**Hand-over note: steering servo, after the customer visit**

The customer makes components for radio-controlled race cars. They have their own parts lines and assembly benches, and write off new tooling over two years. They want a brushless digital steering servo of standard size, supplied with a straight horn. Volume is 20,000 a year.

**Performance at 7.4 V**
- 1.1 N m at stall; 0.29 N m held through a ten-minute heat.
- 60 degrees in 0.09 s, unloaded.
- 60 degrees each way from neutral on 1 to 2 ms pulses, with firm stops somewhere beyond.
- At most 0.6 degrees of play at the horn. Drivers feel more than that on the straight.
- The steering link hooks on 18 mm from the output axis.

**What it must fit**
- A chassis opening of 41 x 20.5 mm in 2 mm plate, with 3 mm screws on a 48 x 10 mm pattern.
- Horns that racers already own: 23-tooth spline, 5.9 mm across, M3 centre screw.
- A receiver 150 mm away: three-way plug at 2.54 mm pitch, supply in the middle. The receiver can give 4 A.
- Overall height with the horn on: 52 mm at most.
- Mass: 70 g at most, horn included.

**Use**
- Dusty and wet tracks. It gets splashed, not submerged. Air up to 40 °C.
- Crashes strip gears. Race teams must be able to change the gears in the pits with a screwdriver, without a soldering iron.

**Cost**
- 35 euros works cost, bought parts included. They were firm on this: dearer servos already fill the shelf above.

How it is made, and who supplies what, is open.

# The design

## What 1.1 N m in a 20 mm wide case means

At 18 mm, stall torque is 1100 / 18 = 61 N on the link, and the held torque is 16 N. Sixty degrees in 0.09 s is 667 degrees/s, or 111 rpm.

A 17 x 17 mm brushless motor fits the width. Wound for 26,700 rpm at 7.4 V, it gives 7.74 mN m at 3 A. To reach 1.1 N m through greased gears it needs about 200:1.

## Getting 207:1 between the walls

| Choice | Alternative | Why it loses |
|---|---|---|
| Four spur stages | Three stages | Each needs 5.9:1. An 11-tooth pinion then wants 65 teeth, 19.5 mm even at module 0.3; the gear room is 17.7 mm |
| Motor upright | Motor lying down | It is as long as it is wide, so no height is saved, and a crown or bevel stage is added |
| Aluminium middle, moulded ends | All moulded | A 1.25 mm nylon wall over some 5 cm² of can adds about 10 K at 1.2 W, and doesn't spread the heat |
| | All milled aluminium | The gear hood would be milled inside and out, against the 35 euros |
| Potentiometer on the output | Magnet and chip | The main board lies 17.7 mm below the gear deck, so the chip needs a second board |

The gears stack on three lines. The first and third gears share a centre pin, the second gear turns on a pin over the motor, and the output has its own axis. The second wheel is hat-shaped: the tower that holds its pin stands inside it, and the motor pinion runs inside the tower.

| Stage | Teeth | Module / face, mm | Wheel torque at stall, N mm | Tooth force, N |
|---|---|---|---|---|
| 1 | 10:44 | 0.3 / 1.2 | 30 | 5 |
| 2 | 11:49 | 0.3 / 1.5 | 123 | 17 |
| 3 | 11:34 | 0.4 / 2.2 | 350 | 51 |
| 4 | 12:41 | 0.4 / 4.0 | 1100 | 134 |

Torque: 7.74 mN m x 207 x 0.92⁴ = 1.15 N m at 3 A. The winding has 2.0 ohms, and lead, fuse, shunt and bridge add 0.3, so 7.4 / 2.3 = 3.2 A could flow, and the firmware can hold 3 A. That is with cold copper: at 80 °C the winding has 2.47 ohms, 7.4 / 2.77 = 2.67 A flows, and stall gives only 1.02 N m. Speed: 26,700 / 207 = 129 rpm, or 774 degrees/s, which is 0.078 s for 60 degrees. Running up the rotor, 3 g and 7 mm across, costs 1.84 x 10⁻⁸ kg m² x 2796 rad/s / 0.00774 N m = 0.007 s on top. A 24,000 rpm winding would take 0.086 + 0.006 = 0.092 s, just over the 0.09 s, so the motor has 10% fewer turns, of thicker wire.

The last stage carries 134 / (4.0 x 0.4) = 84 MPa, times a form factor of about 3.5: some 300 MPa at the tooth root. That calls for hardened steel in the last two stages. The first two wheels carry 17 N or less and can be aluminium, which keeps the fast gears light.

## Keeping play out of the steering

Play in the last stage reaches the horn undivided, so the last two stages run with 0.02 mm of backlash. The first runs with 0.08 mm, because its centres stray most and its play is divided by 47. Tooth play adds up to about 0.23 degrees at the horn. With the pins' play I estimate just under half a degree.

The price is accuracy. The shafts stand between a moulded deck and the top case, and the last two centres may fall short by only about 0.03 mm. They may be long by only about 0.015 mm: 0.03 mm would add 0.2 degrees of play, and miss the 0.6. The top case therefore presses on the deck's rim, 0.04 mm a side, and both moulds must be tuned.

The potentiometer's split D shaft enters the output gear directly. One leg is spread and holds the flat home, so the sensor follows without play.

## Carrying the link's pull

Two 6 x 10 x 3 mm ball bearings hold the output, 9.2 mm apart. With 61 N at the horn's top face, the upper one sees up to 61 x 18.9 / 9.2 + 143 x 2.5 / 9.2 = 164 N. With the pull reversed against the tooth force, the lower one sees 61 x 9.7 / 9.2 + 143 x 6.7 / 9.2 = 168 N. A bearing this size is good for roughly 200 N standing, to be confirmed by the supplier. The same torque at the middle horn hole puts about 217 N on the upper one, which is over its limit, and at the innermost 344 N, which is far too much. This is still open: the horn must lose those holes, or the bearing must be stronger.

A lug on the output gear meets two blocks in the top case at 90 degrees each way. At stall that is 1100 / 6.3 = 175 N on 2.2 x 2.6 mm, about 30 MPa on nylon. Run into at full speed, the stop also takes the rotor's 0.07 J; that force is still to be worked out. The potentiometer's 270-degree track outlasts the travel.

## Heat, water and dust

At 0.78 A the motor holds 0.29 N m and loses 1.2 W. At stall, held to 3 A, it loses 3² x 2.0 = 18 W, so stall must be brief. The can stands in a 17.2 mm cradle in the aluminium, with heat-sink paste in the 0.1 mm gap. Some 25 cm² of outer wall at 10 W/m²K settles about 48 K above still air. A ten-minute heat should end before that, but it needs a test.

Both seams have a 0.7 mm cord squeezed to 0.52 mm. The case screws pass outside the rings and need no seals. An O-ring seals the shaft, and a rubber bush seals the lead.

## Pieces, materials and processes

| Piece | Material | Process, and what it asks |
|---|---|---|
| Top case, gear deck, bottom cover | PA6-GF30 | Injection moulding; 0.6 degrees of draft on most deep walls |
| Middle case | Aluminium 6063-T6 | Extrusion, sawn, milled at both ends, anodised; one section throughout |
| First and second wheels | Aluminium 7075-T6 | Turned, broached, hobbed |
| First pinion | Phosphor bronze | Hobbed; bore reamed |
| Second and third pinions, third wheel | 16MnCr5 | Hobbed, case-hardened |
| Output gear and shaft | Stainless steel 420 | Metal injection moulding, then hobbed, hardened and ground |
| Pin and deck bushes | Brass C360 | Turned, knurled |
| Horn hub / horn | Aluminium 6061-T6 / PA6-GF30 | Turned and broached / moulded over the hub |
| Cable bush | NBR | Rubber moulding |
| Board | FR4, four layers | Etched and reflowed |
| Label, insulating pad | PET, foam | Die-cut |

On the three pinions that carry a wheel, the teeth are turned down at one end to form its spline. A hob can't run out against a wheel, so the two are made apart. They are bonded, as a press would close the 2.01 mm running bore.

The output gear combines teeth, spline, stop lug and D-shaped keyway. One mould clocks lug, keyway and spline to each other. Cutting them from bar would take several set-ups, which 40,000 pieces and the cost aim don't support.

Bought: motor with pinion, potentiometer, ball bearings, 2 mm needle rollers as pins, O-rings, screws, connectors and lead.

## Lead and wires

Three 1.3 mm cores leave low on the end wall, with about 175 mm free. The potentiometer's three wires pass a notch in the board to a keyed plug underneath. The motor's eight pins plug into sprung contacts, which are soldered into the board. No wire crosses a moving part.

## Building it, and opening it in the pits

Pins, motor and potentiometer go on the deck. The deck drops into the middle case and takes four screws. The first, second, output and third gears follow from above, then the top case. Board, cable bush and cover go in from below, and four long screws clamp everything.

For new gears, take off the horn, undo the four screws and lift the top case. The board stays on the motor's pins.

The motor's own pinion is pressed on its shaft, so it is changed with the motor. A soldered motor would need an iron in the pits; this one plugs in. With the gears out, take off the cover, pull the potentiometer's plug and pass it through the notch, undo the four deck screws and draw the deck up. The middle case's cheeks hold the board back while the pins leave their contacts, and two more screws free the motor. The spare wants fresh heat-sink paste, and the board goes back on from below. The potentiometer is changed in the same way. The contacts add cost, and their grip at stall current and in crashes has to be tested.

## Check against the brief

| Target | Verdict |
|---|---|
| 1.1 N m at stall | Missed warm: 1.02 at 80 °C; the motor needs a winding of about 1.8 ohms with the same torque per ampere. Cold, to be tested: 1.15 worked out, only 4% spare, with grease friction under 0.1 |
| 0.29 N m for ten minutes at 40 °C | To be tested; the motor takes 0.78 A for it, and loses 1.2 W |
| 60 degrees in 0.09 s | To be tested: 0.078 s at free speed, plus 0.007 s of run-up, makes 0.085 s on paper. Seal and grease drag may take no more than the 0.005 s left |
| 60 degrees each way, stops beyond | Travel met: stops at 90. Response to the pulses to be tested, once the firmware is written |
| Play 0.6 degrees | To be tested: just under 0.5 estimated at true centres; mould spread and the nylon's swelling must first be worked out |
| Link at 18 mm | Met: 7.4 + 2 x 5.3 = 18.0 mm |
| Opening 41 x 20.5 mm | To be tested: tilted in lead first, it needs about 40.85 mm. On a sharp edge the coves hold the tabs up by about 0.08 mm |
| Screws on 48 x 10 mm | Met: 4.9 mm slots on 48 x 9.5 take 3 mm screws |
| 23-tooth spline, M3 | Met: 23 teeth, 5.9 mm across, tapped M3 to 6 mm deep |
| Plug and 150 mm reach | Met: about 175 mm; 2.54 mm pitch, supply in the middle |
| 4 A supply | To be tested: 3.2 A could flow at stall, which the receiver can give, but the firmware must hold it to the plug's 3 A |
| Height 52 mm | Met: 47.05 mm |
| Mass 70 g | To be weighed: 56 g specified, the pieces add up to about 63 g, so the specified figure must be corrected |
| Splash and dust | To be tested; the seam cord must hold 0.03 mm |
| Gears changed without soldering | Met: the four gears after the motor lift out, and the motor's own pinion is changed with the motor, which plugs into the board. The contacts' grip is to be tested |
| 35 euros | Not costed: pieces, assembly and tooling must be priced before release; served by the potentiometer, the moulded output gear, the extruded middle and the moulded ends |

Other weak spots: the last stage's tooth flanks are very highly loaded at stall, at some 1400 MPa; check that against the hardened 420 steel, and widen the faces if it is too much. The hardened pinions' 2 mm bores are too small for many internal grinders, so they are reamed before hardening; each is then gauged, and lapped by hand where it binds. The firmware that limits stall current is still to be written; should it fail, only a resettable fuse protects the motor, and until that trips the plug carries 3.2 A and the gears 1.2 N m.

design.py (build123d, millimetres) builds the pieces and their assembly, and ends with product, the parts list, where each made piece names the folder of its shop programs. Its other words: bodies: what moves as one, the first standing still; joins: how the copies of a body hold; joints: a tree, each at 0 in the pose drawn; stops: copies that meet at the end of a range; couples: gears, screws, belts and cables; cables: drawn only; order: each copy with the way it comes from, and how far; show: about six seconds of the product at work; stands: false if it is held, hung or bolted down; mounted: what a wall, door or bench holds; yearly: how many are made in a year; spec: the ratings, loads, sizes and flows of such a product; drives: what moves each axis; tools: tool points with their payload. Part 1 of 2:

FILE: design.py
"""Standard-size brushless digital servo: three-piece case, four spur stages, potentiometer feedback, straight horn."""
import functools
from math import acos, copysign, cos, pi, radians, sin, tan
from typing import NamedTuple

from build123d import *


BASE = (Align.CENTER, Align.CENTER, Align.MIN)
HANGING = (Align.CENTER, Align.CENTER, Align.MAX)
DRAFT = 0.6
LEAD_IN = 0.3
EDGE_R = 0.25

# Case, in plan and above the floor
CASE_L, CASE_W, CASE_R = 39.8, 20.0, 1.5  # tilted lead first, it passes the standard servo bay of 41 x 20.5
HEAD_PROUD, COVER_H, MIDDLE_H = 0.5, 2.7, 21.7
LOWER_SEAM = HEAD_PROUD + COVER_H
SEAM = LOWER_SEAM + MIDDLE_H
SEAM_CHAMFER = 0.1
OUTPUT_X = 9.4
SCREW_INSET = 2.0
SCREW_SPOTS = [(sx * (CASE_L / 2 - SCREW_INSET), sy * (CASE_W / 2 - SCREW_INSET)) for sx in (-1, 1) for sy in (-1, 1)]
SCREW_D, SCREW_L, SCREW_HEAD_D, SCREW_HEAD_H = 2.0, 28.0, 3.5, 1.3
SCREW_CLEAR_D, SCREW_PILOT_D, SCREW_PILOT_DEPTH = 2.2, 1.7, 5.5

# The eight-sided mouth that all case pieces share, and its seam rings
MOUTH_WALL, MOUTH_CORNER, MOUTH_R, MOUTH_DEPTH = 1.15, 4.9, 2.0, 2.0
SPIGOT_PLAY, RIM_GRIP, LIP_T = 0.05, 0.04, 0.9
SEAM_CORD, REBATE_W, REBATE_DEPTH = 0.7, 0.83, 0.52  # squeezed 26%, in a gland filled to 84%

# Top case, outside; heights from the upper seam
TAB_SPAN, TAB_Z, TAB_T, TAB_R, TAB_COVE = 54.0, 4.7, 2.7, 1.0, 1.0
TAB_TOP = TAB_Z + TAB_T
MOUNT_L, MOUNT_W, MOUNT_D, THROAT_W = 48.0, 9.5, 4.9, 3.2  # standard servo mount, 48 x 10 nominal; grommets not fitted
RIB_T, RIB_TOE = 1.0, 0.5
LEDGE_L, LEDGE_W, LEDGE_TOP = CASE_L, 18.9, 8.7
SHELF_X, SHELF_TOP, SHELF_RISE = -19.4, 10.2, 0.4
HOOD_W, HOOD_FOOT_X, HOOD_BROW_X, HOOD_TOP = 17.5, -15.3, -13.2, 14.1
DRUM_D, DRUM_BLEND = 19.4, 4.0
BOSS_D, BOSS_TOP, BOSS_BEVEL, BOSS_COVE = 13.2, 15.9, 0.5, 0.3
LABEL_X, LABEL_L, LABEL_W, LABEL_T, LABEL_R, LABEL_PLAY = -8.5, 8.6, 16.4, 0.2, 0.5, 0.1
ARC_R, ARC_PITCH, ARC_COUNT, ARC_DEPTH, ARC_RUN, SPINE_W = 8.6, 2.6, 3, 0.25, 1.9, 4.0
ARC_END_X = -3.4

# Top case, inside
WALL, CEILING = 1.2, 12.7
CHAMBER_TOP = 6.4
WHEEL_ROOM_D, GEAR_GAP = 17.7, 0.3
BUSH_BOSS_D, BEARING_BOSS_D = 6.2, 12.4
STOP_BLOCK_L, STOP_BLOCK_Y = 4.0, 5.2
SEAL_CORD, SEAL_SEAT_D, SEAL_SEAT_H, SHAFT_HOLE_D = 1.0, 7.6, 1.2, 6.3


class Teeth(NamedTuple):
    """Involute teeth; thinning is this gear's share of the backlash."""
    module: float
    count: int
    shift: float
    thinning: float = 0.02

    @property
    def tip_d(self):
        return self.module * (self.count + 2 + 2 * self.shift)

    @property
    def root_d(self):
        return self.module * (self.count - 2.5 + 2 * self.shift)


class Stub(NamedTuple):
    """A pinion's teeth, turned down to d, as the spline that drives its wheel; bore is the wheel's minor diameter."""
    teeth: Teeth
    d: float
    bore: float

    @property
    def thrust_d(self):
        return round(self.teeth.root_d - 0.1, 1)


def centres(a, b):
    return a.module * (a.count + b.count) / 2


# Gear train, 44/10 x 49/11 x 34/11 x 41/12 = 207 : 1
# The last two stages run close, for under 0.5 deg of backlash at the horn; the first runs wide, as its centres stray most.
PRESSURE_ANGLE, MOTOR_SHIFT, SHIFT, CLOSE, WIDE = 20, 0.35, 0.4, 0.01, 0.06
MOTOR_PINION, FIRST_WHEEL = Teeth(0.3, 10, MOTOR_SHIFT), Teeth(0.3, 44, -MOTOR_SHIFT, WIDE)
FIRST_PINION, SECOND_WHEEL = Teeth(0.3, 11, SHIFT), Teeth(0.3, 49, -SHIFT)
SECOND_PINION, THIRD_WHEEL = Teeth(0.4, 11, SHIFT, CLOSE), Teeth(0.4, 34, -SHIFT, CLOSE)
THIRD_PINION, OUTPUT_WHEEL = Teeth(0.4, 12, SHIFT, CLOSE), Teeth(0.4, 41, -SHIFT, CLOSE)
CENTRE_X = OUTPUT_X - centres(THIRD_PINION, OUTPUT_WHEEL)
SECOND_X = CENTRE_X - centres(FIRST_PINION, SECOND_WHEEL)
MOTOR_X = CENTRE_X - centres(MOTOR_PINION, FIRST_WHEEL)
PIN_D, CENTRE_PIN_L, SECOND_PIN_L = 2.0, 13.8, 9.8  # DIN 5402 needle rollers
RUNNING_BORE, PRESS, PLASTIC_PRESS, BOND_GAP, HUB_PROUD, BREAK = 2.01, 0.02, 0.05, 0.03, 0.1, 0.1
END_PLAY, WHEEL_GAP = 0.1, 0.4  # at each thrust face, and between wheels that pass over each other
FIRST_FACE, SECOND_FACE, THIRD_FACE, OUTPUT_FACE = 1.2, 1.5, 2.2, 4.0
FIRST_STUB, SECOND_STUB, THIRD_STUB = Stub(FIRST_PINION, 3.6, 3.0), Stub(SECOND_PINION, 4.7, 4.0), Stub(THIRD_PINION, 5.1, 4.4)
STUB_LEAD = 0.25
MOTOR_PINION_L, FIRST_PINION_L, SECOND_PINION_L, THIRD_PINION_L = 1.8, 2.2, 3.5, 4.6
HAT_D, HAT_ROOM_D, HAT_H, HAT_TOP_T = 9.4, 7.8, 5.3, 1.55
DISH_D, DISH_DEPTH = 10.0, 0.7
BUSH_D, BUSH_L, BUSH_FLANGE_D, BUSH_FLANGE_T, DECK_BUSH_L, DECK_BUSH_BORE = 4.0, 1.6, 5.0, 0.3, 1.3, 1.95

# Gear deck and the levels of the train, from the upper seam
DECK_T, DECK_RIM_TOP, PLINTH_X, PLINTH_TOP = 1.6, 1.0, 3.0, 0.6
DECK_TOP = DECK_T - MOUTH_DEPTH
FIRST_Z = DECK_TOP + BUSH_FLANGE_T + END_PLAY + HUB_PROUD
SECOND_Z = FIRST_Z + FIRST_FACE + WHEEL_GAP
THIRD_Z = FIRST_Z + FIRST_FACE + FIRST_PINION_L + END_PLAY + THIRD_PINION_L
TOP_BUSH_Z = THIRD_Z + THIRD_FACE + HUB_PROUD + END_PLAY + BUSH_FLANGE_T
MOTOR_PINION_Z = FIRST_Z - GEAR_GAP
TOWER_D, TOWER_ROOM_D, TOWER_ROOM_TOP, TOWER_FLOOR = 7.2, 4.5, 1.8, 0.8
TOWER_TOP = SECOND_Z + HAT_H - HAT_TOP_T - HUB_PROUD - END_PLAY
UNIT_SCREW_D, UNIT_SCREW_PITCH, UNIT_HEAD_D, UNIT_HEAD_H, MOTOR_SCREW_L, POT_SCREW_L = 1.6, 0.35, 3.2, 1.3, 3.0, 5.0  # ISO 7045 M1.6
UNIT_CLEAR_D, UNIT_SINK_D, MOTOR_SINK, POT_SINK = 1.8, 3.5, 0.7, 0.9
DECK_SCREW_L, DECK_HEAD_H, DECK_SEAT_Z = 4.0, 0.5, -1.0  # wafer heads, which lie under the first wheel
PEG_D, PEG_H, PEG_PLAY = 1.2, 1.0, 0.1  # motor and potentiometer each have one peg, and seat one way only

# Output gear and its two MR106 ball bearings, from the upper seam
BEARING_BORE, BEARING_D, BEARING_W, INNER_RING_D, OUTER_RING_BORE, SHIELD_SINK = 6.0, 10.0, 3.0, 7.2, 8.7, 0.2
LOWER_BEARING_Z, UPPER_BEARING_Z, OUTPUT_PLAY = 1.7, 10.9, 0.2
DECK_SHOULDER_D, JOURNAL_D, BEARING_SEAT_D = 7.0, 5.99, 9.99  # both inner rings slip on; the lower outer ring turns under the load, and is pressed
SKIRT_D, SKIRT_H = 11.6, 2.0
OUTPUT_Z = LOWER_BEARING_Z + SKIRT_H
RELIEF_D, RELIEF_H, WEB_T, RIM_BORE = 8.6, 0.3, 1.0, 13.2
SHOULDER_D, KEYWAY_DEPTH = 6.5, 6.8
LUG_W, LUG_R, LUG_TOP = 2.2, 7.4, UPPER_BEARING_Z - GEAR_GAP
TRAVEL, COMMANDED = 90, 60  # each way: to the stops, and under the receiver's pulse

# Output spline: 23-tooth servo spline, 5.9 across, tapped M3
SPLINE_TEETH, SPLINE_D, SPLINE_ROOT_D, SPLINE_LAND, SPLINE_L, SHAFT_TOP = 23, 5.9, 5.3, 0.1, 4.2, 20.4
THREAD_D, THREAD_PITCH, THREAD_DEPTH, TAP_HOLE_DEPTH, MOUTH_D = 3.0, 0.5, 6.0, 7.5, 3.6

# Horn and its hub
HORN_L, HORN_W, HORN_T, HORN_ANGLE = 42.8, 11.2, 2.7, -64.5
LINK_HOLE_D, LINK_FIRST, LINK_PITCH, LINK_COUNT = 1.3, 7.4, 5.3, 3
LINK_HOLES = [(way * (LINK_FIRST + k * LINK_PITCH), 0) for way in (-1, 1) for k in range(LINK_COUNT)]
HUB_D, HUB_FLANGE_H, HUB_RING_D, HUB_SINK_D, HUB_CHAMFER = 10.8, 2.8, 7.0, 6.2, 0.2
HUB_WAIST_D, HUB_WAIST_H, HUB_KNURL_D, HUB_KNURL_H = 7.4, 0.9, 8.4, 1.0
SOCKET_PILOT_D, SOCKET_DEPTH, SOCKET_OVER = 5.2, 3.8, 0.03  # broached over the spline's sizes, to be a push fit once anodised
CHIP_ROOM_D, CHIP_ROOM_H, HUB_HOLE_D = 6.1, 0.5, 3.4
HUB_H = HUB_FLANGE_H + HORN_T
HUB_Z = SHAFT_TOP - SOCKET_DEPTH
HORN_SCREW_L, HORN_HEAD_D, HORN_HEAD_RIM = 6.0, 5.5, 0.4  # ISO 7046 M3
HORN_SCREW_Z = HUB_Z + HUB_H - (HUB_SINK_D - HORN_HEAD_D) / 2 + HORN_HEAD_RIM

# Motor, 17 x 17
MOTOR_D, MOTOR_L, MOTOR_SHAFT_D, MOTOR_SHAFT_L = 17.0, 17.0, 1.5, 3.6
MOTOR_PILOT_H, MOTOR_SCREW_Y, MOTOR_TAP_DEPTH, MOTOR_PEG_X, PINION_BORE = 1.0, 5.5, 2.8, -6.5, 1.49
MAGNET_D, MAGNET_L, MAGNET_Z, AIR_GAP = 7.0, 10.5, -14.0, 0.25
TERMINAL_D, TERMINAL_L, TERMINAL_R = 0.6, 3.0, 3.8
CONTACT_D, CONTACT_L, CONTACT_FLANGE_D, CONTACT_FLANGE_T = 1.3, 2.6, 1.5, 0.25  # sprung contacts in the board, which take the motor's pins
PHASE_ANGLES, HALL_ANGLES = (0, 90, 270), range(120, 241, 30)  # the Hall pins stand together, so the board fits one way only

# Potentiometer
POT_D, POT_H, POT_EAR_W, POT_EAR_T, POT_SCREW_Y, POT_PEG_X = 9.0, 5.0, 3.6, 4.0, 5.8, 3.6
POT_PILOT_D, POT_PILOT_H, POT_SHAFT_D, POT_SHAFT_SUNK = 4.0, 3.0, 3.0, 2.6
KEY_FLAT_X, KEY_GRIP, KEY_L, KEY_SLIT, KEY_SLIT_L = 0.7, 0.04, 2.0, 0.5, 5.5
POT_TAG_Y, POT_TAG_PITCH, POT_TAG_D, POT_TAG_L = -2.5, 1.6, 0.8, 1.5

# Middle case's section
MIDDLE_WALL, CRADLE_D, CRADLE_STOCK, CHEEK_T, CRADLE_OPEN_W, SECTION_R = 1.25, 17.2, 0.2, 1.2, 11.0, 0.5
PORT_D, CHEEK_PORT_R, CHEEK_PORT_ANGLE, END_PORT_X, END_PORT_Y = 3.0, 10.2, 33, 13.5, 5.2
PORT_L, PORT_TAP_DEPTH, PORT_DRILL_DEPTH, PORT_CUT_D, PORT_CUT_SHIFT = 7.0, 4.0, 5.0, 4.8, 0.6

# Bottom cover
COVER_EDGE_R, COVER_BEVEL_W, COVER_BEVEL_H = 0.5, 0.2, 0.6
COVER_FLOOR, HEAD_NOTCH = 1.1, 4.0

# Board
BOARD_T, BOARD_PLAY, BOARD_END_GAP = 0.8, 0.15, 1.2  # its end stands back from the cable bush
BOARD_Z = LOWER_SEAM + MOUTH_DEPTH - BOARD_T
TERMINAL_HOLE_D, WIRE_NOTCH_W, WIRE_NOTCH_Y, WIRE_NOTCH_R = 1.4, 4.4, 6.6, 0.6
LEAD_PAD_X, LEAD_PAD_PITCH = 14.6, 1.8
JACK_Y, JACK_L, JACK_W, JACK_H, JACK_PITCH, JACK_WALL, JACK_FLOOR = 2.6, 4.3, 5.4, 1.4, 1.2, 0.6, 0.2  # JST ACH, three ways
PAD_D, PAD_HOLE_D, PAD_T, PAD_SQUEEZE = 16.4, 10.0, 1.0, 0.3

# Lead, its bush and its plug
CORE_D, LEAD_Z = 1.3, 5.9
SENSOR_WIRE_D, SENSOR_BEND_R, SENSOR_RISER_Y = 0.6, 2.0, 7.8
NOTCH_W, NOTCH_H, GRIP_SQUEEZE, GRIP_BORE, GRIP_WAIST = 5.4, 3.9, 0.2, 1.15, 0.5
GRIP_FLANGE_T, GRIP_W, GRIP_H, NOSE_L, NOSE_W, NOSE_H, GRIP_R = 0.9, 6.8, 4.3, 3.5, 5.6, 2.8, 0.8
BEND_R, COIL_R, COIL_Y = 5.3, 14.0, 33.0
PLUG_L, PLUG_W, PLUG_T, PLUG_PITCH, PLUG_SOCKET, PLUG_KEY, PLUG_GAP = 14.0, 7.8, 2.6, 2.54, 0.9, 0.7, 5.0  # three-way servo plug
COIL_X = CASE_L / 2 + NOSE_L + BEND_R - COIL_R


def level(z):
    return Plane.XY.offset(z)


def mouth(inset=0.0):
    """The eight-sided opening that passes inside the four case screws."""
    a, b = CASE_L / 2 - MOUTH_WALL - inset, CASE_W / 2 - MOUTH_WALL - inset
    with BuildSketch() as sketch:
        Rectangle(2 * a, 2 * b)
        chamfer(sketch.vertices(), MOUTH_CORNER - 2 * inset * tan(pi / 8) / 2**0.5)
        fillet(sketch.vertices(), MOUTH_R - inset)
    return sketch.sketch


def flank(teeth, steps=4):
    """Radius and half angle along one involute flank, from its foot to its tip."""
    angle = radians(PRESSURE_ANGLE)
    base_r = teeth.module * teeth.count / 2 * cos(angle)
    half = (pi / 2 + 2 * teeth.shift * tan(angle) - teeth.thinning / teeth.module) / teeth.count + tan(angle) - angle
    start = max(base_r, teeth.root_d / 2)
    radii = [start + (teeth.tip_d / 2 - start) * (k / steps) ** 1.5 for k in range(steps + 1)]
    return [(r, half - tan(acos(base_r / r)) + acos(base_r / r)) for r in radii]


def polar(r, angle):
    return r * cos(angle), r * sin(angle)


def toothed(teeth):
    """A gear's outline, with a tooth on +X."""
    side, pitch = flank(teeth), 2 * pi / teeth.count
    (foot_r, foot), (tip_r, tip), root_r = side[0], side[-1], teeth.root_d / 2
    with BuildSketch() as sketch:
        with BuildLine():
            for at in (k * pitch for k in range(teeth.count)):
                for way in (-1, 1):
                    Spline([polar(r, at + way * a) for r, a in side])
                    if foot_r > root_r:
                        Line(polar(root_r, at + way * foot), polar(foot_r, at + way * foot))
                ThreePointArc(polar(tip_r, at - tip), polar(tip_r, at), polar(tip_r, at + tip))
                ThreePointArc(polar(root_r, at + foot), polar(root_r, at + pitch / 2), polar(root_r, at + pitch - foot))
        make_face()
    return sketch.sketch


def serration(over=0.0):
    """The corners of the 23-tooth servo spline, with a tooth on +X; over is added to both diameters."""
    pitch, land = 2 * pi / SPLINE_TEETH, SPLINE_LAND / SPLINE_D
    tooth = [(SPLINE_ROOT_D, land - pitch / 2), (SPLINE_D, -land), (SPLINE_D, land), (SPLINE_ROOT_D, pitch / 2 - land)]
    return [polar((d + over) / 2, k * pitch + angle) for k in range(SPLINE_TEETH) for d, angle in tooth]


def turned(points):
    """A solid of revolution about Z from (diameter, height) corners."""
    with BuildPart() as part:
        with BuildSketch(Plane.XZ):
            Polygon(*[(d / 2, z) for d, z in points], align=None)
        revolve(axis=Axis.Z)
    return part.part


def top_edges(builder):
    return builder.edges().group_by(Axis.Z)[-1]


def bottom_edges(builder):
    return builder.edges().group_by(Axis.Z)[0]


# ---------------------------------------------------------------- Top case

def skirt_and_tabs():
    """The wall round the gears and the two slotted mounting tabs."""
    with BuildPart() as part:
        with BuildSketch(level(TAB_Z)):
            RectangleRounded(CASE_L, CASE_W, CASE_R)
        extrude(amount=-TAB_Z, taper=DRAFT)
        with Locations((0, 0, TAB_Z)):
            Box(TAB_SPAN + 2, CASE_W + 4 * TAB_COVE, TAB_T, align=BASE)
        fillet([e for e in part.edges().filter_by_position(Axis.Z, TAB_Z, TAB_Z) if abs(e.center().Y) < CASE_W / 2 + TAB_COVE and abs(e.center().X) < TAB_SPAN / 2], TAB_COVE)
        with BuildSketch(level(TAB_TOP)):
            RectangleRounded(TAB_SPAN, CASE_W, TAB_R)
        extrude(amount=-TAB_TOP, taper=DRAFT, mode=Mode.INTERSECT)
        with BuildSketch(level(TAB_Z)):
            with GridLocations(MOUNT_L, MOUNT_W, 2, 2):
                Circle(MOUNT_D / 2)
            with GridLocations(TAB_SPAN, MOUNT_W, 2, 2):
                Rectangle(TAB_SPAN - MOUNT_L, THROAT_W)
        extrude(amount=TAB_T, mode=Mode.SUBTRACT)
        fillet(top_edges(part), EDGE_R)
    return part.part


def hood():
    """The gear hood with its drum, its sloping end and the shelf before it."""
    with BuildPart() as part:
        with BuildSketch(level(TAB_TOP)) as plan:
            with Locations(((SHELF_X + OUTPUT_X) / 2, 0)):
                Rectangle(OUTPUT_X - SHELF_X, HOOD_W)
            with Locations((OUTPUT_X, 0)):
                Circle(DRUM_D / 2)
            fillet(plan.vertices().filter_by_position(Axis.X, 0, OUTPUT_X), DRUM_BLEND)
        extrude(amount=HOOD_TOP - TAB_TOP)
        draft(part.faces().filter_by(lambda f: abs(f.normal_at().Z) < 0.5), level(TAB_TOP), DRAFT)
        with BuildSketch(Plane.XZ):
            Polygon((SHELF_X - 1, SHELF_TOP - SHELF_RISE / 4), (HOOD_FOOT_X, SHELF_TOP + SHELF_RISE), (HOOD_BROW_X, HOOD_TOP), (SHELF_X - 1, HOOD_TOP), align=None)
        extrude(amount=CASE_W, both=True, mode=Mode.SUBTRACT)
        fillet(part.edges().filter_by(lambda e: e.center().Z > TAB_TOP + 0.1 and (e.center().Z > HOOD_TOP - 0.1 or e.center().X < HOOD_BROW_X)), EDGE_R)
    return part.part


def ripples():
    """Three shallow steps round the boss, broken by a flat spine."""
    with BuildPart() as part:
        with BuildSketch(Plane.XZ):
            for r in (ARC_R + k * ARC_PITCH for k in range(ARC_COUNT)):
                Polygon((r - ARC_DEPTH, ARC_DEPTH / 2), (r + ARC_DEPTH / 2, -ARC_DEPTH), (r + ARC_RUN, 0.02), (r + ARC_RUN, ARC_DEPTH / 2), align=None)
        revolve(axis=Axis.Z)
        with Locations((-CASE_L / 2, 0)):
            Box(CASE_L, SPINE_W, 2, mode=Mode.SUBTRACT)
        split(bisect_by=Plane.YZ.offset(ARC_END_X - OUTPUT_X))
    return part.part


@functools.cache
def top_case_skin():
    with BuildPart() as ledge:
        with BuildSketch(level(TAB_TOP)):
            RectangleRounded(LEDGE_L, LEDGE_W, 2 * EDGE_R)
        extrude(amount=LEDGE_TOP - TAB_TOP, taper=DRAFT)
        fillet(top_edges(ledge), EDGE_R)
    boss = turned([(0, HOOD_TOP), (BOSS_D + 2 * BOSS_COVE, HOOD_TOP), (BOSS_D, HOOD_TOP + BOSS_COVE), (BOSS_D - BREAK, BOSS_TOP - BOSS_BEVEL),
                   (BOSS_D - BREAK - 2 * BOSS_BEVEL, BOSS_TOP), (0, BOSS_TOP)])
    with BuildPart() as rib:
        with BuildSketch(Plane.XZ):
            Polygon((-SHELF_X - 1, TAB_TOP), (TAB_SPAN / 2 - EDGE_R, TAB_TOP), (TAB_SPAN / 2 - EDGE_R, TAB_TOP + RIB_TOE), (-SHELF_X, SHELF_TOP - EDGE_R), (-SHELF_X - 1, SHELF_TOP - EDGE_R), align=None)
        extrude(amount=RIB_T / 2, both=True)
        mirror(about=Plane.YZ)
    lower, upper, steps = skirt_and_tabs(), hood(), ripples()
    with BuildPart() as part:
        add([lower, ledge.part, upper, rib.part])
        with Locations((OUTPUT_X, 0)):
            add(boss)
        with Locations((OUTPUT_X, 0, HOOD_TOP)):
            add(steps, mode=Mode.SUBTRACT)
        with BuildSketch(level(HOOD_TOP)):
            with Locations((LABEL_X, 0)):
                RectangleRounded(LABEL_L + 2 * LABEL_PLAY, LABEL_W + 2 * LABEL_PLAY, LABEL_R + LABEL_PLAY)
        extrude(amount=-LABEL_T, mode=Mode.SUBTRACT)
    return part.part


def gear_chamber():
    """The room inside the top case, less its bosses and stop blocks; its mouth is a light press on the deck's rim"""
    hood_inset = CASE_W / 2 - MOUTH_WALL - (HOOD_W / 2 - WALL)
    rib_z = OUTPUT_Z + OUTPUT_FACE + GEAR_GAP
    opening, upper = mouth(SPIGOT_PLAY + RIM_GRIP), mouth(hood_inset)
    with BuildPart() as loft_room:
        with BuildSketch(level(CHAMBER_TOP)):
            add(upper)
        extrude(amount=CEILING - CHAMBER_TOP, taper=DRAFT)
        split(bisect_by=Plane.YZ.offset(OUTPUT_X), keep=Keep.BOTTOM)
        with BuildSketch(Plane.XZ):
            Polygon((-CASE_L, SHELF_TOP - WALL), (HOOD_FOOT_X + WALL * 0.7, SHELF_TOP - WALL), (HOOD_BROW_X + WALL * 0.7, HOOD_TOP - WALL), (-CASE_L, HOOD_TOP - WALL), align=None)
        extrude(amount=CASE_W, both=True, mode=Mode.SUBTRACT)
    with BuildPart() as room:
        with BuildSketch():
            add(opening)
        extrude(amount=DECK_RIM_TOP)
        with BuildSketch(level(DECK_RIM_TOP)):
            add(opening)
        extrude(amount=CHAMBER_TOP - DECK_RIM_TOP, taper=DRAFT)
        add(loft_room.part)
        for d, low, high in ((WHEEL_ROOM_D, 0, rib_z), (DRUM_D - 2 * WALL, rib_z, CEILING)):
            with BuildSketch(level(low)):
                with Locations((OUTPUT_X, 0)):
                    Circle(d / 2)
            extrude(amount=high - low, taper=DRAFT)
        for x, length, d, z in ((SECOND_X - WALL, BUSH_BOSS_D + 2 * WALL, BUSH_BOSS_D, TOP_BUSH_Z), (CENTRE_X, 0, BUSH_BOSS_D, TOP_BUSH_Z), (OUTPUT_X, 0, BEARING_BOSS_D, UPPER_BEARING_Z)):
            with BuildSketch(level(z)):
                with Locations((x, 0)):
                    if length:
                        SlotOverall(length, d)
                    else:
                        Circle(d / 2)
            extrude(amount=CEILING - z, taper=-2 * DRAFT, mode=Mode.SUBTRACT)
        with BuildSketch(level(rib_z)):
            with Locations([(OUTPUT_X - LUG_W / 2 - STOP_BLOCK_L / 2, way * (STOP_BLOCK_Y + CASE_W / 2) / 2) for way in (-1, 1)]):
                Rectangle(STOP_BLOCK_L, CASE_W / 2 - STOP_BLOCK_Y)
        extrude(amount=CEILING - rib_z, taper=-DRAFT, mode=Mode.SUBTRACT)
    return room.part


def seat(d, z, depth, way=1):
    """A round seat with a lead-in at its mouth, which is at z; way is the way into it."""
    return turned([(0, z), (d + 2 * LEAD_IN, z), (d, z + way * LEAD_IN), (d, z + way * depth), (0, z + way * depth)])


def make_top_case():
    skin, chamber = top_case_skin(), gear_chamber()
    seal_z = UPPER_BEARING_Z + BEARING_W
    seats = [
        (OUTPUT_X, 0, seat(BEARING_D - PLASTIC_PRESS, UPPER_BEARING_Z, BEARING_W)),
        *[(x, 0, seat(BUSH_D, TOP_BUSH_Z, CEILING - TOP_BUSH_Z)) for x in (CENTRE_X, SECOND_X)],
        *[(x, y, seat(SCREW_PILOT_D, 0, SCREW_PILOT_DEPTH)) for x, y in SCREW_SPOTS],
    ]
    with BuildPart() as part:
        add(skin)
        add(chamber, mode=Mode.SUBTRACT)
        for x, y, bore in seats:
            with Locations((x, y)):
                add(bore, mode=Mode.SUBTRACT)
        with Locations((OUTPUT_X, 0, seal_z)):
            Cylinder(SEAL_SEAT_D / 2, SEAL_SEAT_H, align=BASE, mode=Mode.SUBTRACT)
            Cylinder(SHAFT_HOLE_D / 2, BOSS_TOP - seal_z, align=BASE, mode=Mode.SUBTRACT)
    return part.part


def make_label():
    with BuildPart() as part:
        with BuildSketch():
            RectangleRounded(LABEL_L, LABEL_W, LABEL_R)
        extrude(amount=LABEL_T)
    return part.part


# ---------------------------------------------------------------- Middle case, deck and cover

CHEEK_PORTS = [(MOTOR_X + x, y) for x, y in (polar(CHEEK_PORT_R, radians(way * CHEEK_PORT_ANGLE)) for way in (-1, 1))]
END_PORTS = [(END_PORT_X, way * END_PORT_Y) for way in (-1, 1)]
DECK_SCREWS = CHEEK_PORTS + END_PORTS
PORT_CUTS = [(x, y - copysign(PORT_CUT_SHIFT, y)) for x, y in DECK_SCREWS]


def kinks(builder):
    """The vertices at which a sketch's outline isn't smooth."""
    edges = builder.wire().order_edges()
    spots = [a @ 1 for a, b in zip(edges, [*edges[1:], edges[0]]) if (a % 1).dot(b % 0) < 0.99]
    return builder.vertices().filter_by(lambda v: any((v.center() - spot).length < 0.01 for spot in spots))


def middle_section():
    """The extruded section: two cheeks cradle the motor, and four round ports take the deck's screws."""
    inside = mouth(MIDDLE_WALL - MOUTH_WALL)
    with BuildSketch() as cheeks:
        with Locations((MOTOR_X, 0)):
            Circle(CRADLE_D / 2 + CHEEK_T)
            Rectangle(CASE_L, CASE_W, align=(Align.MAX, Align.CENTER))
        split(bisect_by=Plane.XZ.offset(-CRADLE_OPEN_W / 2), keep=Keep.BOTTOM)
        with Locations(CHEEK_PORTS[1], END_PORTS[1]):
            Circle(PORT_D / 2)
        with Locations(Location((*CHEEK_PORTS[1], 0), CHEEK_PORT_ANGLE)):
            Rectangle(PORT_D, PORT_D, align=(Align.MAX, Align.CENTER))
        with Locations(Location((*END_PORTS[1], 0), 45)):
            Rectangle(2 * PORT_D, MIDDLE_WALL, align=(Align.MIN, Align.CENTER))
        with Locations((MOTOR_X, 0)):
            Circle(CRADLE_D / 2 - CRADLE_STOCK, mode=Mode.SUBTRACT)
        mirror(about=Plane.XZ)
    with BuildSketch() as room:
        add(inside)
        add(cheeks.sketch, mode=Mode.SUBTRACT)
        fillet(kinks(room), SECTION_R)
    with BuildSketch() as section:
        RectangleRounded(CASE_L, CASE_W, CASE_R)
        add(room.sketch, mode=Mode.SUBTRACT)
    return section.sketch


def make_middle_case():
    """Below the threads the ports are milled away; the cheeks and the stubs of their necks carry the board"""
    section, opening, rebate = middle_section(), mouth(), mouth(-REBATE_W)
    with BuildPart() as part:
        extrude(section, amount=MIDDLE_H)
        ends = part.faces().filter_by(Plane.XY)
        chamfer([e for f in ends for e in f.outer_wire().edges()], SEAM_CHAMFER)
        for z, way in ((0, 1), (MIDDLE_H, -1)):
            for outline, depth in ((opening, MOUTH_DEPTH), (rebate, REBATE_DEPTH)):
                with BuildSketch(level(z)):
                    add(outline)
                extrude(amount=way * depth, mode=Mode.SUBTRACT)
        with Locations(SCREW_SPOTS):
            Cylinder(SCREW_CLEAR_D / 2, MIDDLE_H, align=BASE, mode=Mode.SUBTRACT)
        with Locations(level(MIDDLE_H - MOUTH_DEPTH)), Locations(DECK_SCREWS):
            Cylinder(UNIT_SCREW_D / 2, PORT_TAP_DEPTH, align=HANGING, mode=Mode.SUBTRACT)
            Cylinder((UNIT_SCREW_D - UNIT_SCREW_PITCH) / 2, PORT_DRILL_DEPTH, align=HANGING, mode=Mode.SUBTRACT)
        with Locations(PORT_CUTS):
            Cylinder(PORT_CUT_D / 2, MIDDLE_H - MOUTH_DEPTH - PORT_L, align=BASE, mode=Mode.SUBTRACT)
        with Locations((MOTOR_X, 0)):
            Cylinder(CRADLE_D / 2, MIDDLE_H, align=BASE, mode=Mode.SUBTRACT)
        with Locations((CASE_L / 2, 0)):
            Box(4 * MIDDLE_WALL, NOTCH_W, NOTCH_H, align=BASE, mode=Mode.SUBTRACT)
    return part.part


MOTOR_SCREWS = [(MOTOR_X, way * MOTOR_SCREW_Y) for way in (-1, 1)]
POT_SCREWS = [(OUTPUT_X, way * POT_SCREW_Y) for way in (-1, 1)]


@functools.cache
def deck_skin():
    """The deck as its upper mould half forms it"""
    outline, tray = mouth(SPIGOT_PLAY), mouth(SPIGOT_PLAY + LIP_T)
    post_top = LOWER_BEARING_Z + BEARING_W - HUB_PROUD
    post = turned([(0, DECK_TOP), (DECK_SHOULDER_D, DECK_TOP), (DECK_SHOULDER_D, LOWER_BEARING_Z), (JOURNAL_D, LOWER_BEARING_Z),
                   (JOURNAL_D, post_top - LEAD_IN), (JOURNAL_D - LEAD_IN, post_top), (0, post_top)])
    pin_seat = seat(PIN_D - PRESS, TOWER_TOP, TOWER_TOP - TOWER_ROOM_TOP - TOWER_FLOOR, -1)
    bush_seat = seat(BUSH_D, DECK_TOP, DECK_T, -1)
    with BuildPart() as part:
        with BuildSketch(level(-MOUTH_DEPTH)):
            add(outline)
        extrude(amount=MOUTH_DEPTH + DECK_RIM_TOP)
        chamfer(top_edges(part), LEAD_IN, LEAD_IN / 2)
        with BuildSketch(level(DECK_TOP)):
            add(tray)
        extrude(amount=DECK_RIM_TOP - DECK_TOP, mode=Mode.SUBTRACT)
        with BuildSketch(level(DECK_TOP)):
            add(tray)
            split(bisect_by=Plane.YZ.offset(PLINTH_X))
        extrude(amount=PLINTH_TOP - DECK_TOP)
        with BuildSketch(level(DECK_TOP)):
            with Locations((SECOND_X, 0)):
                Circle(TOWER_D / 2)
        extrude(amount=TOWER_TOP - DECK_TOP, taper=2 * DRAFT)
        with Locations((OUTPUT_X, 0)):
            add(post)
        with BuildSketch(level(DECK_TOP)):
            with Locations((CENTRE_X, 0)):
                Circle(FIRST_WHEEL.tip_d / 2 + WHEEL_GAP)
        extrude(amount=TOWER_TOP - DECK_TOP, taper=-DRAFT, mode=Mode.SUBTRACT)
        with Locations((SECOND_X, 0)):
            add(pin_seat, mode=Mode.SUBTRACT)
        with Locations((CENTRE_X, 0)):
            add(bush_seat, mode=Mode.SUBTRACT)
        for spots, top, sink in ((MOTOR_SCREWS, DECK_TOP, MOTOR_SINK), (POT_SCREWS, PLINTH_TOP, POT_SINK),
                                 (CHEEK_PORTS, DECK_TOP, DECK_TOP - DECK_SEAT_Z), (END_PORTS, PLINTH_TOP, PLINTH_TOP - DECK_SEAT_Z)):
            with Locations(level(top)), Locations(spots):
                CounterBoreHole(UNIT_CLEAR_D / 2, UNIT_SINK_D / 2, sink, top + MOUTH_DEPTH)
        with Locations((MOTOR_X + MOTOR_PEG_X, 0, DECK_TOP)):
            Hole((PEG_D + PEG_PLAY) / 2, DECK_T)
    return part.part


def make_gear_deck():
    skin = deck_skin()
    with BuildPart() as part:
        add(skin)
        for x, d, top in ((MOTOR_X, TOWER_ROOM_D, TOWER_ROOM_TOP), (OUTPUT_X, POT_PILOT_D + 2 * SPIGOT_PLAY, LOWER_BEARING_Z + BEARING_W)):
            with BuildSketch(level(-MOUTH_DEPTH)):
                with Locations((x, 0)):
                    Circle(d / 2)
            extrude(amount=top + MOUTH_DEPTH, taper=DRAFT, mode=Mode.SUBTRACT)
        with Locations((OUTPUT_X + POT_PEG_X, 0, -MOUTH_DEPTH)):
            Cylinder((PEG_D + PEG_PLAY) / 2, PEG_H + LEAD_IN, align=BASE, mode=Mode.SUBTRACT)
    return part.part


def make_bottom_cover():
    """Its lip stops short of the board, so that the seam always closes on its ring."""
    lip, tray = mouth(SPIGOT_PLAY), mouth(SPIGOT_PLAY + LIP_T)
    lip_top = BOARD_Z - BOARD_PLAY - HEAD_PROUD
    with BuildPart() as part:
        with BuildSketch():
            RectangleRounded(CASE_L, CASE_W, CASE_R)
        extrude(amount=COVER_H)
        chamfer(top_edges(part), COVER_BEVEL_W, COVER_BEVEL_H, reference=part.faces().sort_by(Axis.Z)[-1])
        fillet(bottom_edges(part), COVER_EDGE_R)
        with BuildSketch(level(COVER_H)):
            add(lip)
        extrude(amount=lip_top - COVER_H)
        chamfer(top_edges(part), LEAD_IN, LEAD_IN / 2)
        with BuildSketch(level(lip_top)):
            add(tray)
        extrude(amount=COVER_FLOOR - lip_top, taper=2 * DRAFT, mode=Mode.SUBTRACT)
        with BuildSketch():
            with GridLocations(CASE_L, CASE_W, 2, 2):
                RectangleRounded(2 * HEAD_NOTCH, 2 * HEAD_NOTCH, HEAD_NOTCH - SCREW_INSET)
        extrude(amount=SCREW_HEAD_H - HEAD_PROUD, mode=Mode.SUBTRACT)
        with Locations(SCREW_SPOTS):
            Cylinder(SCREW_CLEAR_D / 2, COVER_H, align=BASE, mode=Mode.SUBTRACT)
    return part.part


def make_seam_ring():
    """A round O-ring, drawn as it lies in its rebate"""
    path = mouth(SPIGOT_PLAY - SEAM_CORD / 2).face().outer_wire()
    with BuildPart() as part:
        with BuildSketch(Plane(path @ 0, z_dir=path % 0)):
            Circle(SEAM_CORD / 2)
        sweep(path=path)
    return part.part


# ---------------------------------------------------------------- Gears

def socket(stub, turn=0.0):
    """The broached spline in a wheel. It is bonded to the stub, as a press would close the pinion's running bore."""
    teeth = toothed(stub.teeth._replace(thinning=stub.teeth.thinning - BOND_GAP))
    with BuildSketch() as sketch:
        add(teeth, rotation=turn)
        Circle((stub.d + BOND_GAP) / 2, mode=Mode.INTERSECT)
        Circle(stub.bore / 2)
    return sketch.sketch


def wheel(teeth, face, hole):
    outline = toothed(teeth)
    with BuildPart() as part:
        extrude(outline, amount=face)
        extrude(hole, amount=face, mode=Mode.SUBTRACT)
    return part.part


def pinion_outline(stub, length, stub_l):
    """A pinion's blank as (diameter, height): thrust face, lead-in, stub, shoulder at z = 0, and full teeth."""
    end = -stub_l - HUB_PROUD
    return [(stub.thrust_d, end), (stub.d, end + STUB_LEAD), (stub.d, 0), (stub.teeth.tip_d, 0), (stub.teeth.tip_d, length)]


def pinion(stub, length, stub_l):
    outline, end, beyond = toothed(stub.teeth), -stub_l - HUB_PROUD, stub.teeth.tip_d + 1
    waste = turned([*pinion_outline(stub, length, stub_l)[:3], (beyond, 0), (beyond, end)])
    with BuildPart() as part:
        with BuildSketch(level(end)):
            add(outline)
        extrude(amount=length - end)
        add(waste, mode=Mode.SUBTRACT)
        with Locations((0, 0, length)):
            CounterSinkHole(RUNNING_BORE / 2, RUNNING_BORE / 2 + 2 * BREAK, counter_sink_angle=90)
    return part.part


# These pinions stand half a pitch round, so that they mesh with the next wheel
MOTOR_TURN, SECOND_TURN = (180 / teeth.count for teeth in (MOTOR_PINION, SECOND_PINION))


def make_motor_pinion():
    outline = toothed(MOTOR_PINION)
    with BuildPart() as part:
        extrude(outline, amount=MOTOR_PINION_L)
        Hole(PINION_BORE / 2)
    return part.part


def make_first_wheel():
    return wheel(FIRST_WHEEL, FIRST_FACE, socket(FIRST_STUB))


def make_first_pinion():
    return pinion(FIRST_STUB, FIRST_PINION_L, FIRST_FACE)


def make_second_wheel():
    outline, hole = toothed(SECOND_WHEEL), socket(SECOND_STUB, SECOND_TURN)
    with BuildPart() as part:
        extrude(outline, amount=SECOND_FACE)
        Cylinder(HAT_D / 2, HAT_H, align=BASE)
        chamfer(top_edges(part), LEAD_IN)
        Cylinder(HAT_ROOM_D / 2, HAT_H - HAT_TOP_T, align=BASE, mode=Mode.SUBTRACT)
        extrude(hole, amount=HAT_H, mode=Mode.SUBTRACT)
    return part.part


def make_second_pinion():
    return pinion(SECOND_STUB, SECOND_PINION_L, HAT_TOP_T)


def make_third_wheel():
    """It is dished on the side away from its pinion's teeth."""
    disc = wheel(THIRD_WHEEL, THIRD_FACE, socket(THIRD_STUB))
    with BuildPart() as part:
        add(disc)
        Cylinder(DISH_D / 2, DISH_DEPTH, align=BASE, mode=Mode.SUBTRACT)
    return part.part


def make_third_pinion():
    return pinion(THIRD_STUB, THIRD_PINION_L, THIRD_FACE)


# Heights on the output gear, from the underside of its teeth
SHOULDER_TOP = UPPER_BEARING_Z - OUTPUT_PLAY - OUTPUT_Z
OUTPUT_TOP = SHAFT_TOP - OUTPUT_Z
SPLINE_FOOT = OUTPUT_TOP - SPLINE_L
SEAT_FLOOR = BEARING_W - SKIRT_H
WEB_Z = SEAT_FLOOR + RELIEF_H
WEB_TOP = WEB_Z + WEB_T


def keyway():
    """The D-shaped hole for the potentiometer's shaft; its flat faces the stop lug."""
    with BuildSketch() as sketch:
        Circle(POT_SHAFT_D / 2 + SPIGOT_PLAY)
        split(bisect_by=Plane.YZ.offset(KEY_FLAT_X), keep=Keep.BOTTOM)
    return sketch.sketch


def output_top(rim, stock=0.0):
    """The output gear as its upper mould half forms it: rim, pocket, stop lug, shaft and spline; stock is left a side on the journal."""
    lean, journal_d = tan(radians(DRAFT)), JOURNAL_D + 2 * stock
    shaft = turned([(0, WEB_TOP), (SHOULDER_D + 2 * lean * (SHOULDER_TOP - WEB_TOP), WEB_TOP), (SHOULDER_D, SHOULDER_TOP), (journal_d, SHOULDER_TOP),
                    (journal_d, SPLINE_FOOT - LEAD_IN), (SPLINE_D, SPLINE_FOOT), (0, SPLINE_FOOT)])
    lead_in = turned([(SPLINE_ROOT_D + BREAK, OUTPUT_TOP), (SHOULDER_D, OUTPUT_TOP), (SHOULDER_D, OUTPUT_TOP - (SHOULDER_D - SPLINE_ROOT_D - BREAK) / 2)])
    with BuildPart() as part:
        extrude(rim, amount=OUTPUT_FACE)
        with BuildSketch(level(OUTPUT_FACE)):
            Circle(RIM_BORE / 2)
        extrude(amount=WEB_TOP - OUTPUT_FACE, taper=DRAFT, mode=Mode.SUBTRACT)
        with BuildSketch(level(WEB_TOP)):
            Rectangle(LUG_R, LUG_W + 2 * lean * (OUTPUT_FACE + GEAR_GAP - WEB_TOP), align=(Align.MIN, Align.CENTER))
        extrude(amount=LUG_TOP - OUTPUT_Z - WEB_TOP, taper=DRAFT)
        add(shaft)
        with BuildSketch(level(SPLINE_FOOT)):
            Polygon(*serration(), align=None)
        extrude(amount=SPLINE_L)
        add(lead_in, mode=Mode.SUBTRACT)
        with Locations((0, 0, OUTPUT_TOP)):
            CounterSinkHole((THREAD_D - THREAD_PITCH) / 2, MOUTH_D / 2, TAP_HOLE_DEPTH, 90)
    return part.part


def output_body(top, stock=0.0):
    """With what the lower half forms: skirt, bearing seat and keyway; stock is left a side in the seat."""
    tip_d, key = OUTPUT_WHEEL.tip_d, keyway()
    tip_bevel = turned([(tip_d - 2 * LEAD_IN, 0), (tip_d + 2 * LEAD_IN, 0), (tip_d + 2 * LEAD_IN, 2 * LEAD_IN)])
    bearing_seat = seat(BEARING_SEAT_D - 2 * stock, -SKIRT_H, BEARING_W)
    with BuildPart() as part:
        add(top)
        add(tip_bevel, mode=Mode.SUBTRACT)
        Cylinder(RIM_BORE / 2, WEB_Z, align=BASE, mode=Mode.SUBTRACT)
        with Locations((0, 0, WEB_Z)):
            Cylinder(SKIRT_D / 2, WEB_Z + SKIRT_H, align=HANGING)
            Cylinder(RELIEF_D / 2, RELIEF_H, align=HANGING, mode=Mode.SUBTRACT)
        add(bearing_seat, mode=Mode.SUBTRACT)
        with BuildSketch(level(WEB_Z)):
            add(key)
        extrude(amount=KEY_L, mode=Mode.SUBTRACT)
        with BuildSketch(level(WEB_Z + KEY_L)):
            add(key)
        extrude(amount=KEYWAY_DEPTH - KEY_L, taper=DRAFT, mode=Mode.SUBTRACT)
        chamfer(part.faces().filter_by(Plane.XY).filter_by_position(Axis.Z, WEB_Z, WEB_Z).sort_by(lambda f: f.outer_wire().length)[0].inner_wires()[0].edges(), LEAD_IN)
    return part.part


def make_output_gear():
    body = output_body(output_top(toothed(OUTPUT_WHEEL)))
    with BuildPart() as part:
        add(body)
        with Locations((0, 0, OUTPUT_TOP)):
            Hole(THREAD_D / 2, THREAD_DEPTH)
    return part.part


def bush(length, bore):
    """The shank is knurled for its grip in the plastic, and drawn plain"""
    with BuildPart() as part:
        Cylinder(BUSH_FLANGE_D / 2, BUSH_FLANGE_T, align=HANGING)
        Cylinder(BUSH_D / 2 + PRESS, length, align=BASE)
        chamfer(top_edges(part), 2 * BREAK)
        with Locations(Plane((0, 0, -BUSH_FLANGE_T), z_dir=(0, 0, -1))):
            CounterSinkHole(bore / 2, bore / 2 + 2 * BREAK, counter_sink_angle=90)
    return part.part


def make_pin_bush():
    return bush(BUSH_L, RUNNING_BORE)


def make_deck_bush():
    """The centre pin is pressed into it, flush with its end."""
    return bush(DECK_BUSH_L, DECK_BUSH_BORE)


def dowel(length):
    with BuildPart() as part:
        Cylinder(PIN_D / 2, length, align=BASE)
        chamfer(part.edges().filter_by(GeomType.CIRCLE), PIN_D / 10)
    return part.part


def make_centre_pin():
    return dowel(CENTRE_PIN_L)


def make_second_pin():
    return dowel(SECOND_PIN_L)


def make_bearing_inner_ring():
    with BuildPart() as part:
        Cylinder(INNER_RING_D / 2, BEARING_W, align=BASE)
        Hole(BEARING_BORE / 2)
    return part.part


def make_bearing_outer_ring():
    """Balls, cage and shields are drawn as one with this ring"""
    with BuildPart() as part:
        Cylinder(BEARING_D / 2, BEARING_W, align=BASE)
        with Locations((0, 0, 0), (0, 0, BEARING_W)):
            Cylinder(OUTER_RING_BORE / 2, 2 * SHIELD_SINK, mode=Mode.SUBTRACT)
        Hole(INNER_RING_D / 2 + PRESS)
    return part.part


def make_shaft_seal():
    with BuildPart() as part:
        Torus((BEARING_BORE + SEAL_CORD) / 2, SEAL_CORD / 2)
    return part.part


# ---------------------------------------------------------------- Horn

def hub_outline():
    """The hub's outside as (diameter, height) from its lower end: flange, waist, collar, ring. The collar is knurled, and drawn plain"""
    waist_top = HUB_FLANGE_H + HUB_WAIST_H
    knurl_top = waist_top + HUB_KNURL_H
    return [(HUB_D - 2 * HUB_CHAMFER, 0), (HUB_D, HUB_CHAMFER), (HUB_D, HUB_FLANGE_H), (HUB_WAIST_D, HUB_FLANGE_H), (HUB_WAIST_D, waist_top),
            (HUB_KNURL_D, waist_top), (HUB_KNURL_D, knurl_top), (HUB_RING_D, knurl_top), (HUB_RING_D, HUB_H)]


def hub_blank():
    return turned([(0, 0), *hub_outline(), (0, HUB_H)])


def make_horn_hub():
    blank = hub_blank()
    with BuildPart() as part:
        add(blank)
        with BuildSketch():
            Polygon(*serration(SOCKET_OVER), align=None)
        extrude(amount=SOCKET_DEPTH, mode=Mode.SUBTRACT)
        Cone(SPLINE_D / 2 + BREAK, SOCKET_PILOT_D / 2 - BREAK, (SPLINE_D - SOCKET_PILOT_D) / 2 + 2 * BREAK, align=BASE, mode=Mode.SUBTRACT)
        with Locations((0, 0, SOCKET_DEPTH)):
            Cylinder(CHIP_ROOM_D / 2, CHIP_ROOM_H, align=HANGING, mode=Mode.SUBTRACT)
        with Locations((0, 0, HUB_H)):
            CounterSinkHole(HUB_HOLE_D / 2, HUB_SINK_D / 2, counter_sink_angle=90)
    return part.part


def horn_plate():
    with BuildPart() as part:
        with BuildSketch():
            SlotOverall(HORN_L, HORN_W)
        extrude(amount=HORN_T)
        fillet(top_edges(part), EDGE_R)
    return part.part


def make_horn():
    plate, hub = horn_plate(), hub_blank()
    with BuildPart() as part:
        add(plate)
        with Locations(LINK_HOLES):
            Hole(LINK_HOLE_D / 2)
        with Locations((0, 0, -HUB_FLANGE_H)):
            add(hub, mode=Mode.SUBTRACT)
    return part.part


# ---------------------------------------------------------------- Screws

def cross_recess(across, depth):
    """A Phillips recess whose mouth is on z = 0."""
    with BuildPart() as part:
        Cone(across / 6, across / 2, depth, align=HANGING)
        with BuildSketch() as cross:
            Rectangle(2 * across, across / 4.5)
            Rectangle(across / 4.5, 2 * across)
            Rectangle(across / 2.6, across / 2.6, rotation=45)
        extrude(amount=-depth, mode=Mode.INTERSECT)
    return part.part


def pan_screw(d, length, head_d, head_h):
    recess = cross_recess(0.6 * head_d, 0.7 * head_h)
    with BuildPart() as part:
        Cylinder(head_d / 2, head_h, align=BASE)
        fillet(top_edges(part), head_h / 2)
        Cylinder(d / 2, length, align=HANGING)
        chamfer(bottom_edges(part), d / 8)
        with Locations((0, 0, head_h)):
            add(recess, mode=Mode.SUBTRACT)
    return part.part


def make_case_screw():
    return pan_screw(SCREW_D, SCREW_L, SCREW_HEAD_D, SCREW_HEAD_H)


def make_motor_screw():
    return pan_screw(UNIT_SCREW_D, MOTOR_SCREW_L, UNIT_HEAD_D, UNIT_HEAD_H)


def make_deck_screw():
    return pan_screw(UNIT_SCREW_D, DECK_SCREW_L, UNIT_HEAD_D, DECK_HEAD_H)


def make_sensor_screw():
    return pan_screw(UNIT_SCREW_D, POT_SCREW_L, UNIT_HEAD_D, UNIT_HEAD_H)


HORN_HEAD_H = HORN_HEAD_RIM + (HORN_HEAD_D - THREAD_D) / 2

def make_horn_screw():
    recess = cross_recess(0.65 * HORN_HEAD_D, HORN_HEAD_H)
    blank = turned([(0, 0), (HORN_HEAD_D, 0), (HORN_HEAD_D, -HORN_HEAD_RIM), (THREAD_D, -HORN_HEAD_H), (THREAD_D, -HORN_SCREW_L), (0, -HORN_SCREW_L)])
    with BuildPart() as part:
        add(blank)
        chamfer(bottom_edges(part), LEAD_IN)
        add(recess, mode=Mode.SUBTRACT)
    return part.part


# ---------------------------------------------------------------- Motor, sensor and board

TERMINALS = [polar(TERMINAL_R, radians(angle)) for angle in (*PHASE_ANGLES, *HALL_ANGLES)]
POT_SHAFT_L = OUTPUT_Z + WEB_Z + KEY_L - GEAR_GAP + MOUTH_DEPTH


def peg():
    with BuildPart() as part:
        Cylinder(PEG_D / 2, PEG_H, align=BASE)
        chamfer(top_edges(part), LEAD_IN)
    return part.part


def make_motor_stator():
    """Its pilot is snug in the deck, and sets the first stage's centres."""
    key = peg()
    with BuildPart() as part:
        Cylinder(MOTOR_D / 2, MOTOR_L, align=HANGING)
        chamfer(part.edges().filter_by(GeomType.CIRCLE), LEAD_IN)
        Cylinder(TOWER_ROOM_D / 2, MOTOR_PILOT_H, align=BASE)
        chamfer(top_edges(part), LEAD_IN)
        with Locations((MOTOR_PEG_X, 0)):
            add(key)
        with Locations((0, 0, -MOTOR_L)), Locations(TERMINALS):
            Cylinder(TERMINAL_D / 2, TERMINAL_L, align=HANGING)
        with Locations((0, 0, MAGNET_Z - AIR_GAP)):
            Cylinder(MAGNET_D / 2 + AIR_GAP, MAGNET_L + 2 * AIR_GAP, align=BASE, mode=Mode.SUBTRACT)
        with Locations((0, 0, MOTOR_PILOT_H)):
            Cylinder(MOTOR_SHAFT_D / 2 + PRESS, MOTOR_L + MOTOR_PILOT_H, align=HANGING, mode=Mode.SUBTRACT)
        with Locations((0, MOTOR_SCREW_Y), (0, -MOTOR_SCREW_Y)):
            Hole(UNIT_SCREW_D / 2, MOTOR_TAP_DEPTH)
    return part.part


def make_motor_rotor():
    with BuildPart() as part:
        with Locations((0, 0, MOTOR_SHAFT_L)):
            Cylinder(MOTOR_SHAFT_D / 2, MOTOR_SHAFT_L + MOTOR_L, align=HANGING)
        chamfer(top_edges(part), BREAK)
        with Locations((0, 0, MAGNET_Z)):
            Cylinder(MAGNET_D / 2, MAGNET_L, align=BASE)
    return part.part


def make_potentiometer():
    key = peg()
    with BuildPart() as part:
        Cylinder(POT_D / 2, POT_H, align=HANGING)
        with BuildSketch():
            SlotCenterToCenter(2 * POT_SCREW_Y, POT_EAR_W, rotation=90)
        extrude(amount=-POT_EAR_T)
        Cylinder(POT_PILOT_D / 2, POT_PILOT_H, align=BASE)
        chamfer(top_edges(part), 2 * BREAK)
        with Locations((POT_PEG_X, 0)):
            add(key)
        with Locations([(k * POT_TAG_PITCH, POT_TAG_Y, -POT_H) for k in (-1, 0, 1)]):
            Cylinder(POT_TAG_D / 2, POT_TAG_L, align=HANGING)
        with Locations((0, 0, -POT_SHAFT_SUNK)):
            Cylinder(POT_SHAFT_D / 2 + PRESS, POT_SHAFT_SUNK + POT_PILOT_H, align=BASE, mode=Mode.SUBTRACT)
        with Locations((0, POT_SCREW_Y), (0, -POT_SCREW_Y)):
            Hole(UNIT_SCREW_D / 2)
    return part.part


def make_potentiometer_shaft():
    """Its split end has one flat, which faces the peg at mid-track, and enters the output gear one way only.
    The thin leg is spread: its tip presses on the keyway's round side, and holds the flat home without play."""
    root, spread = POT_SHAFT_L - KEY_SLIT_L, SPIGOT_PLAY + KEY_GRIP
    with BuildPart() as part:
        with Locations((0, 0, POT_SHAFT_L)):
            Cylinder(POT_SHAFT_D / 2, POT_SHAFT_L + POT_SHAFT_SUNK - SPIGOT_PLAY, align=HANGING)
        with Locations((KEY_FLAT_X + POT_SHAFT_D / 2, 0, POT_SHAFT_L)):
            Box(POT_SHAFT_D, POT_SHAFT_D, KEY_L, align=HANGING, mode=Mode.SUBTRACT)
        chamfer(top_edges(part), 2 * BREAK)
        with Locations((-(KEY_SLIT + POT_SHAFT_D) / 2, 0, POT_SHAFT_L)):
            Box(POT_SHAFT_D, 2 * POT_SHAFT_D, KEY_SLIT_L, align=HANGING, mode=Mode.SUBTRACT)
        for z, out, bevel in ((root, 0, 0), (POT_SHAFT_L - 2 * BREAK, spread, 0), (POT_SHAFT_L, spread, 2 * BREAK)):
            with BuildSketch(level(z)):
                with Locations((-out, 0)):
                    Circle(POT_SHAFT_D / 2 - bevel)
                split(bisect_by=Plane.YZ.offset(-1.5 * KEY_SLIT - out), keep=Keep.BOTTOM)
        loft(ruled=True)
    return part.part


def sensor_plug(grip=0.0):
    """The plug's housing, hanging from z = 0 with its wires toward +Y; one cut corner keys it."""
    with BuildPart() as part:
        with BuildSketch(level(-JACK_FLOOR)) as plan:
            Rectangle(JACK_W - 2 * JACK_WALL + grip, JACK_L - 2 * JACK_WALL + grip)
            chamfer(plan.vertices().group_by(Axis.Y)[0].sort_by(Axis.X)[0], JACK_WALL)
        extrude(amount=JACK_FLOOR - JACK_H)
    return part.part


def make_sensor_plug():
    return sensor_plug(PRESS)


def make_sensor_socket():
    """It hangs under the board, and takes the plug straight from below."""
    room = sensor_plug()
    with BuildPart() as part:
        Box(JACK_W, JACK_L, JACK_H, align=HANGING)
        add(room, mode=Mode.SUBTRACT)
        with Locations((0, JACK_L / 2, -JACK_FLOOR)):
            Box(2 * JACK_PITCH + SENSOR_WIRE_D + 2 * BREAK, JACK_L, JACK_H, align=HANGING, mode=Mode.SUBTRACT)
    return part.part


def board_outline():
    outline = mouth(BOARD_PLAY)
    with BuildSketch() as sketch:
        add(outline)
        split(bisect_by=Plane.YZ.offset(CASE_L / 2 - MOUTH_WALL - BOARD_END_GAP), keep=Keep.BOTTOM)
        with Locations((OUTPUT_X, CASE_W / 2)):
            RectangleRounded(WIRE_NOTCH_W, CASE_W - 2 * WIRE_NOTCH_Y, WIRE_NOTCH_R, mode=Mode.SUBTRACT)
    return sketch.sketch


def make_board():
    outline = board_outline()
    with BuildPart() as part:
        extrude(outline, amount=BOARD_T)
        with Locations((MOTOR_X, 0)), Locations(TERMINALS):
            Hole(TERMINAL_HOLE_D / 2)
    return part.part


def make_motor_contact():
    """Its flange lies on the board, at z = 0; the motor's pin enters from above. The sprung clip is drawn as a close bore"""
    with BuildPart() as part:
        Cylinder(CONTACT_FLANGE_D / 2, CONTACT_FLANGE_T, align=BASE)
        Cylinder(CONTACT_D / 2, CONTACT_L, align=HANGING)
        with Locations((0, 0, CONTACT_FLANGE_T)):
            CounterSinkHole((TERMINAL_D - PRESS) / 2, TERMINAL_D / 2 + 2 * BREAK, counter_sink_angle=90)
    return part.part


def make_insulating_pad():
    with BuildPart() as part:
        Cylinder(PAD_D / 2, PAD_T, align=BASE)
        Hole(PAD_HOLE_D / 2)
    return part.part


# ---------------------------------------------------------------- Lead

def lead_way():
    """The bush's passage, across X: three lobes that grip and seal the cores"""
    with BuildSketch() as sketch:
        with GridLocations(CORE_D, 0, 3, 1):
            Circle(GRIP_BORE / 2)
        Rectangle(2 * CORE_D, GRIP_WAIST)
    return sketch.sketch
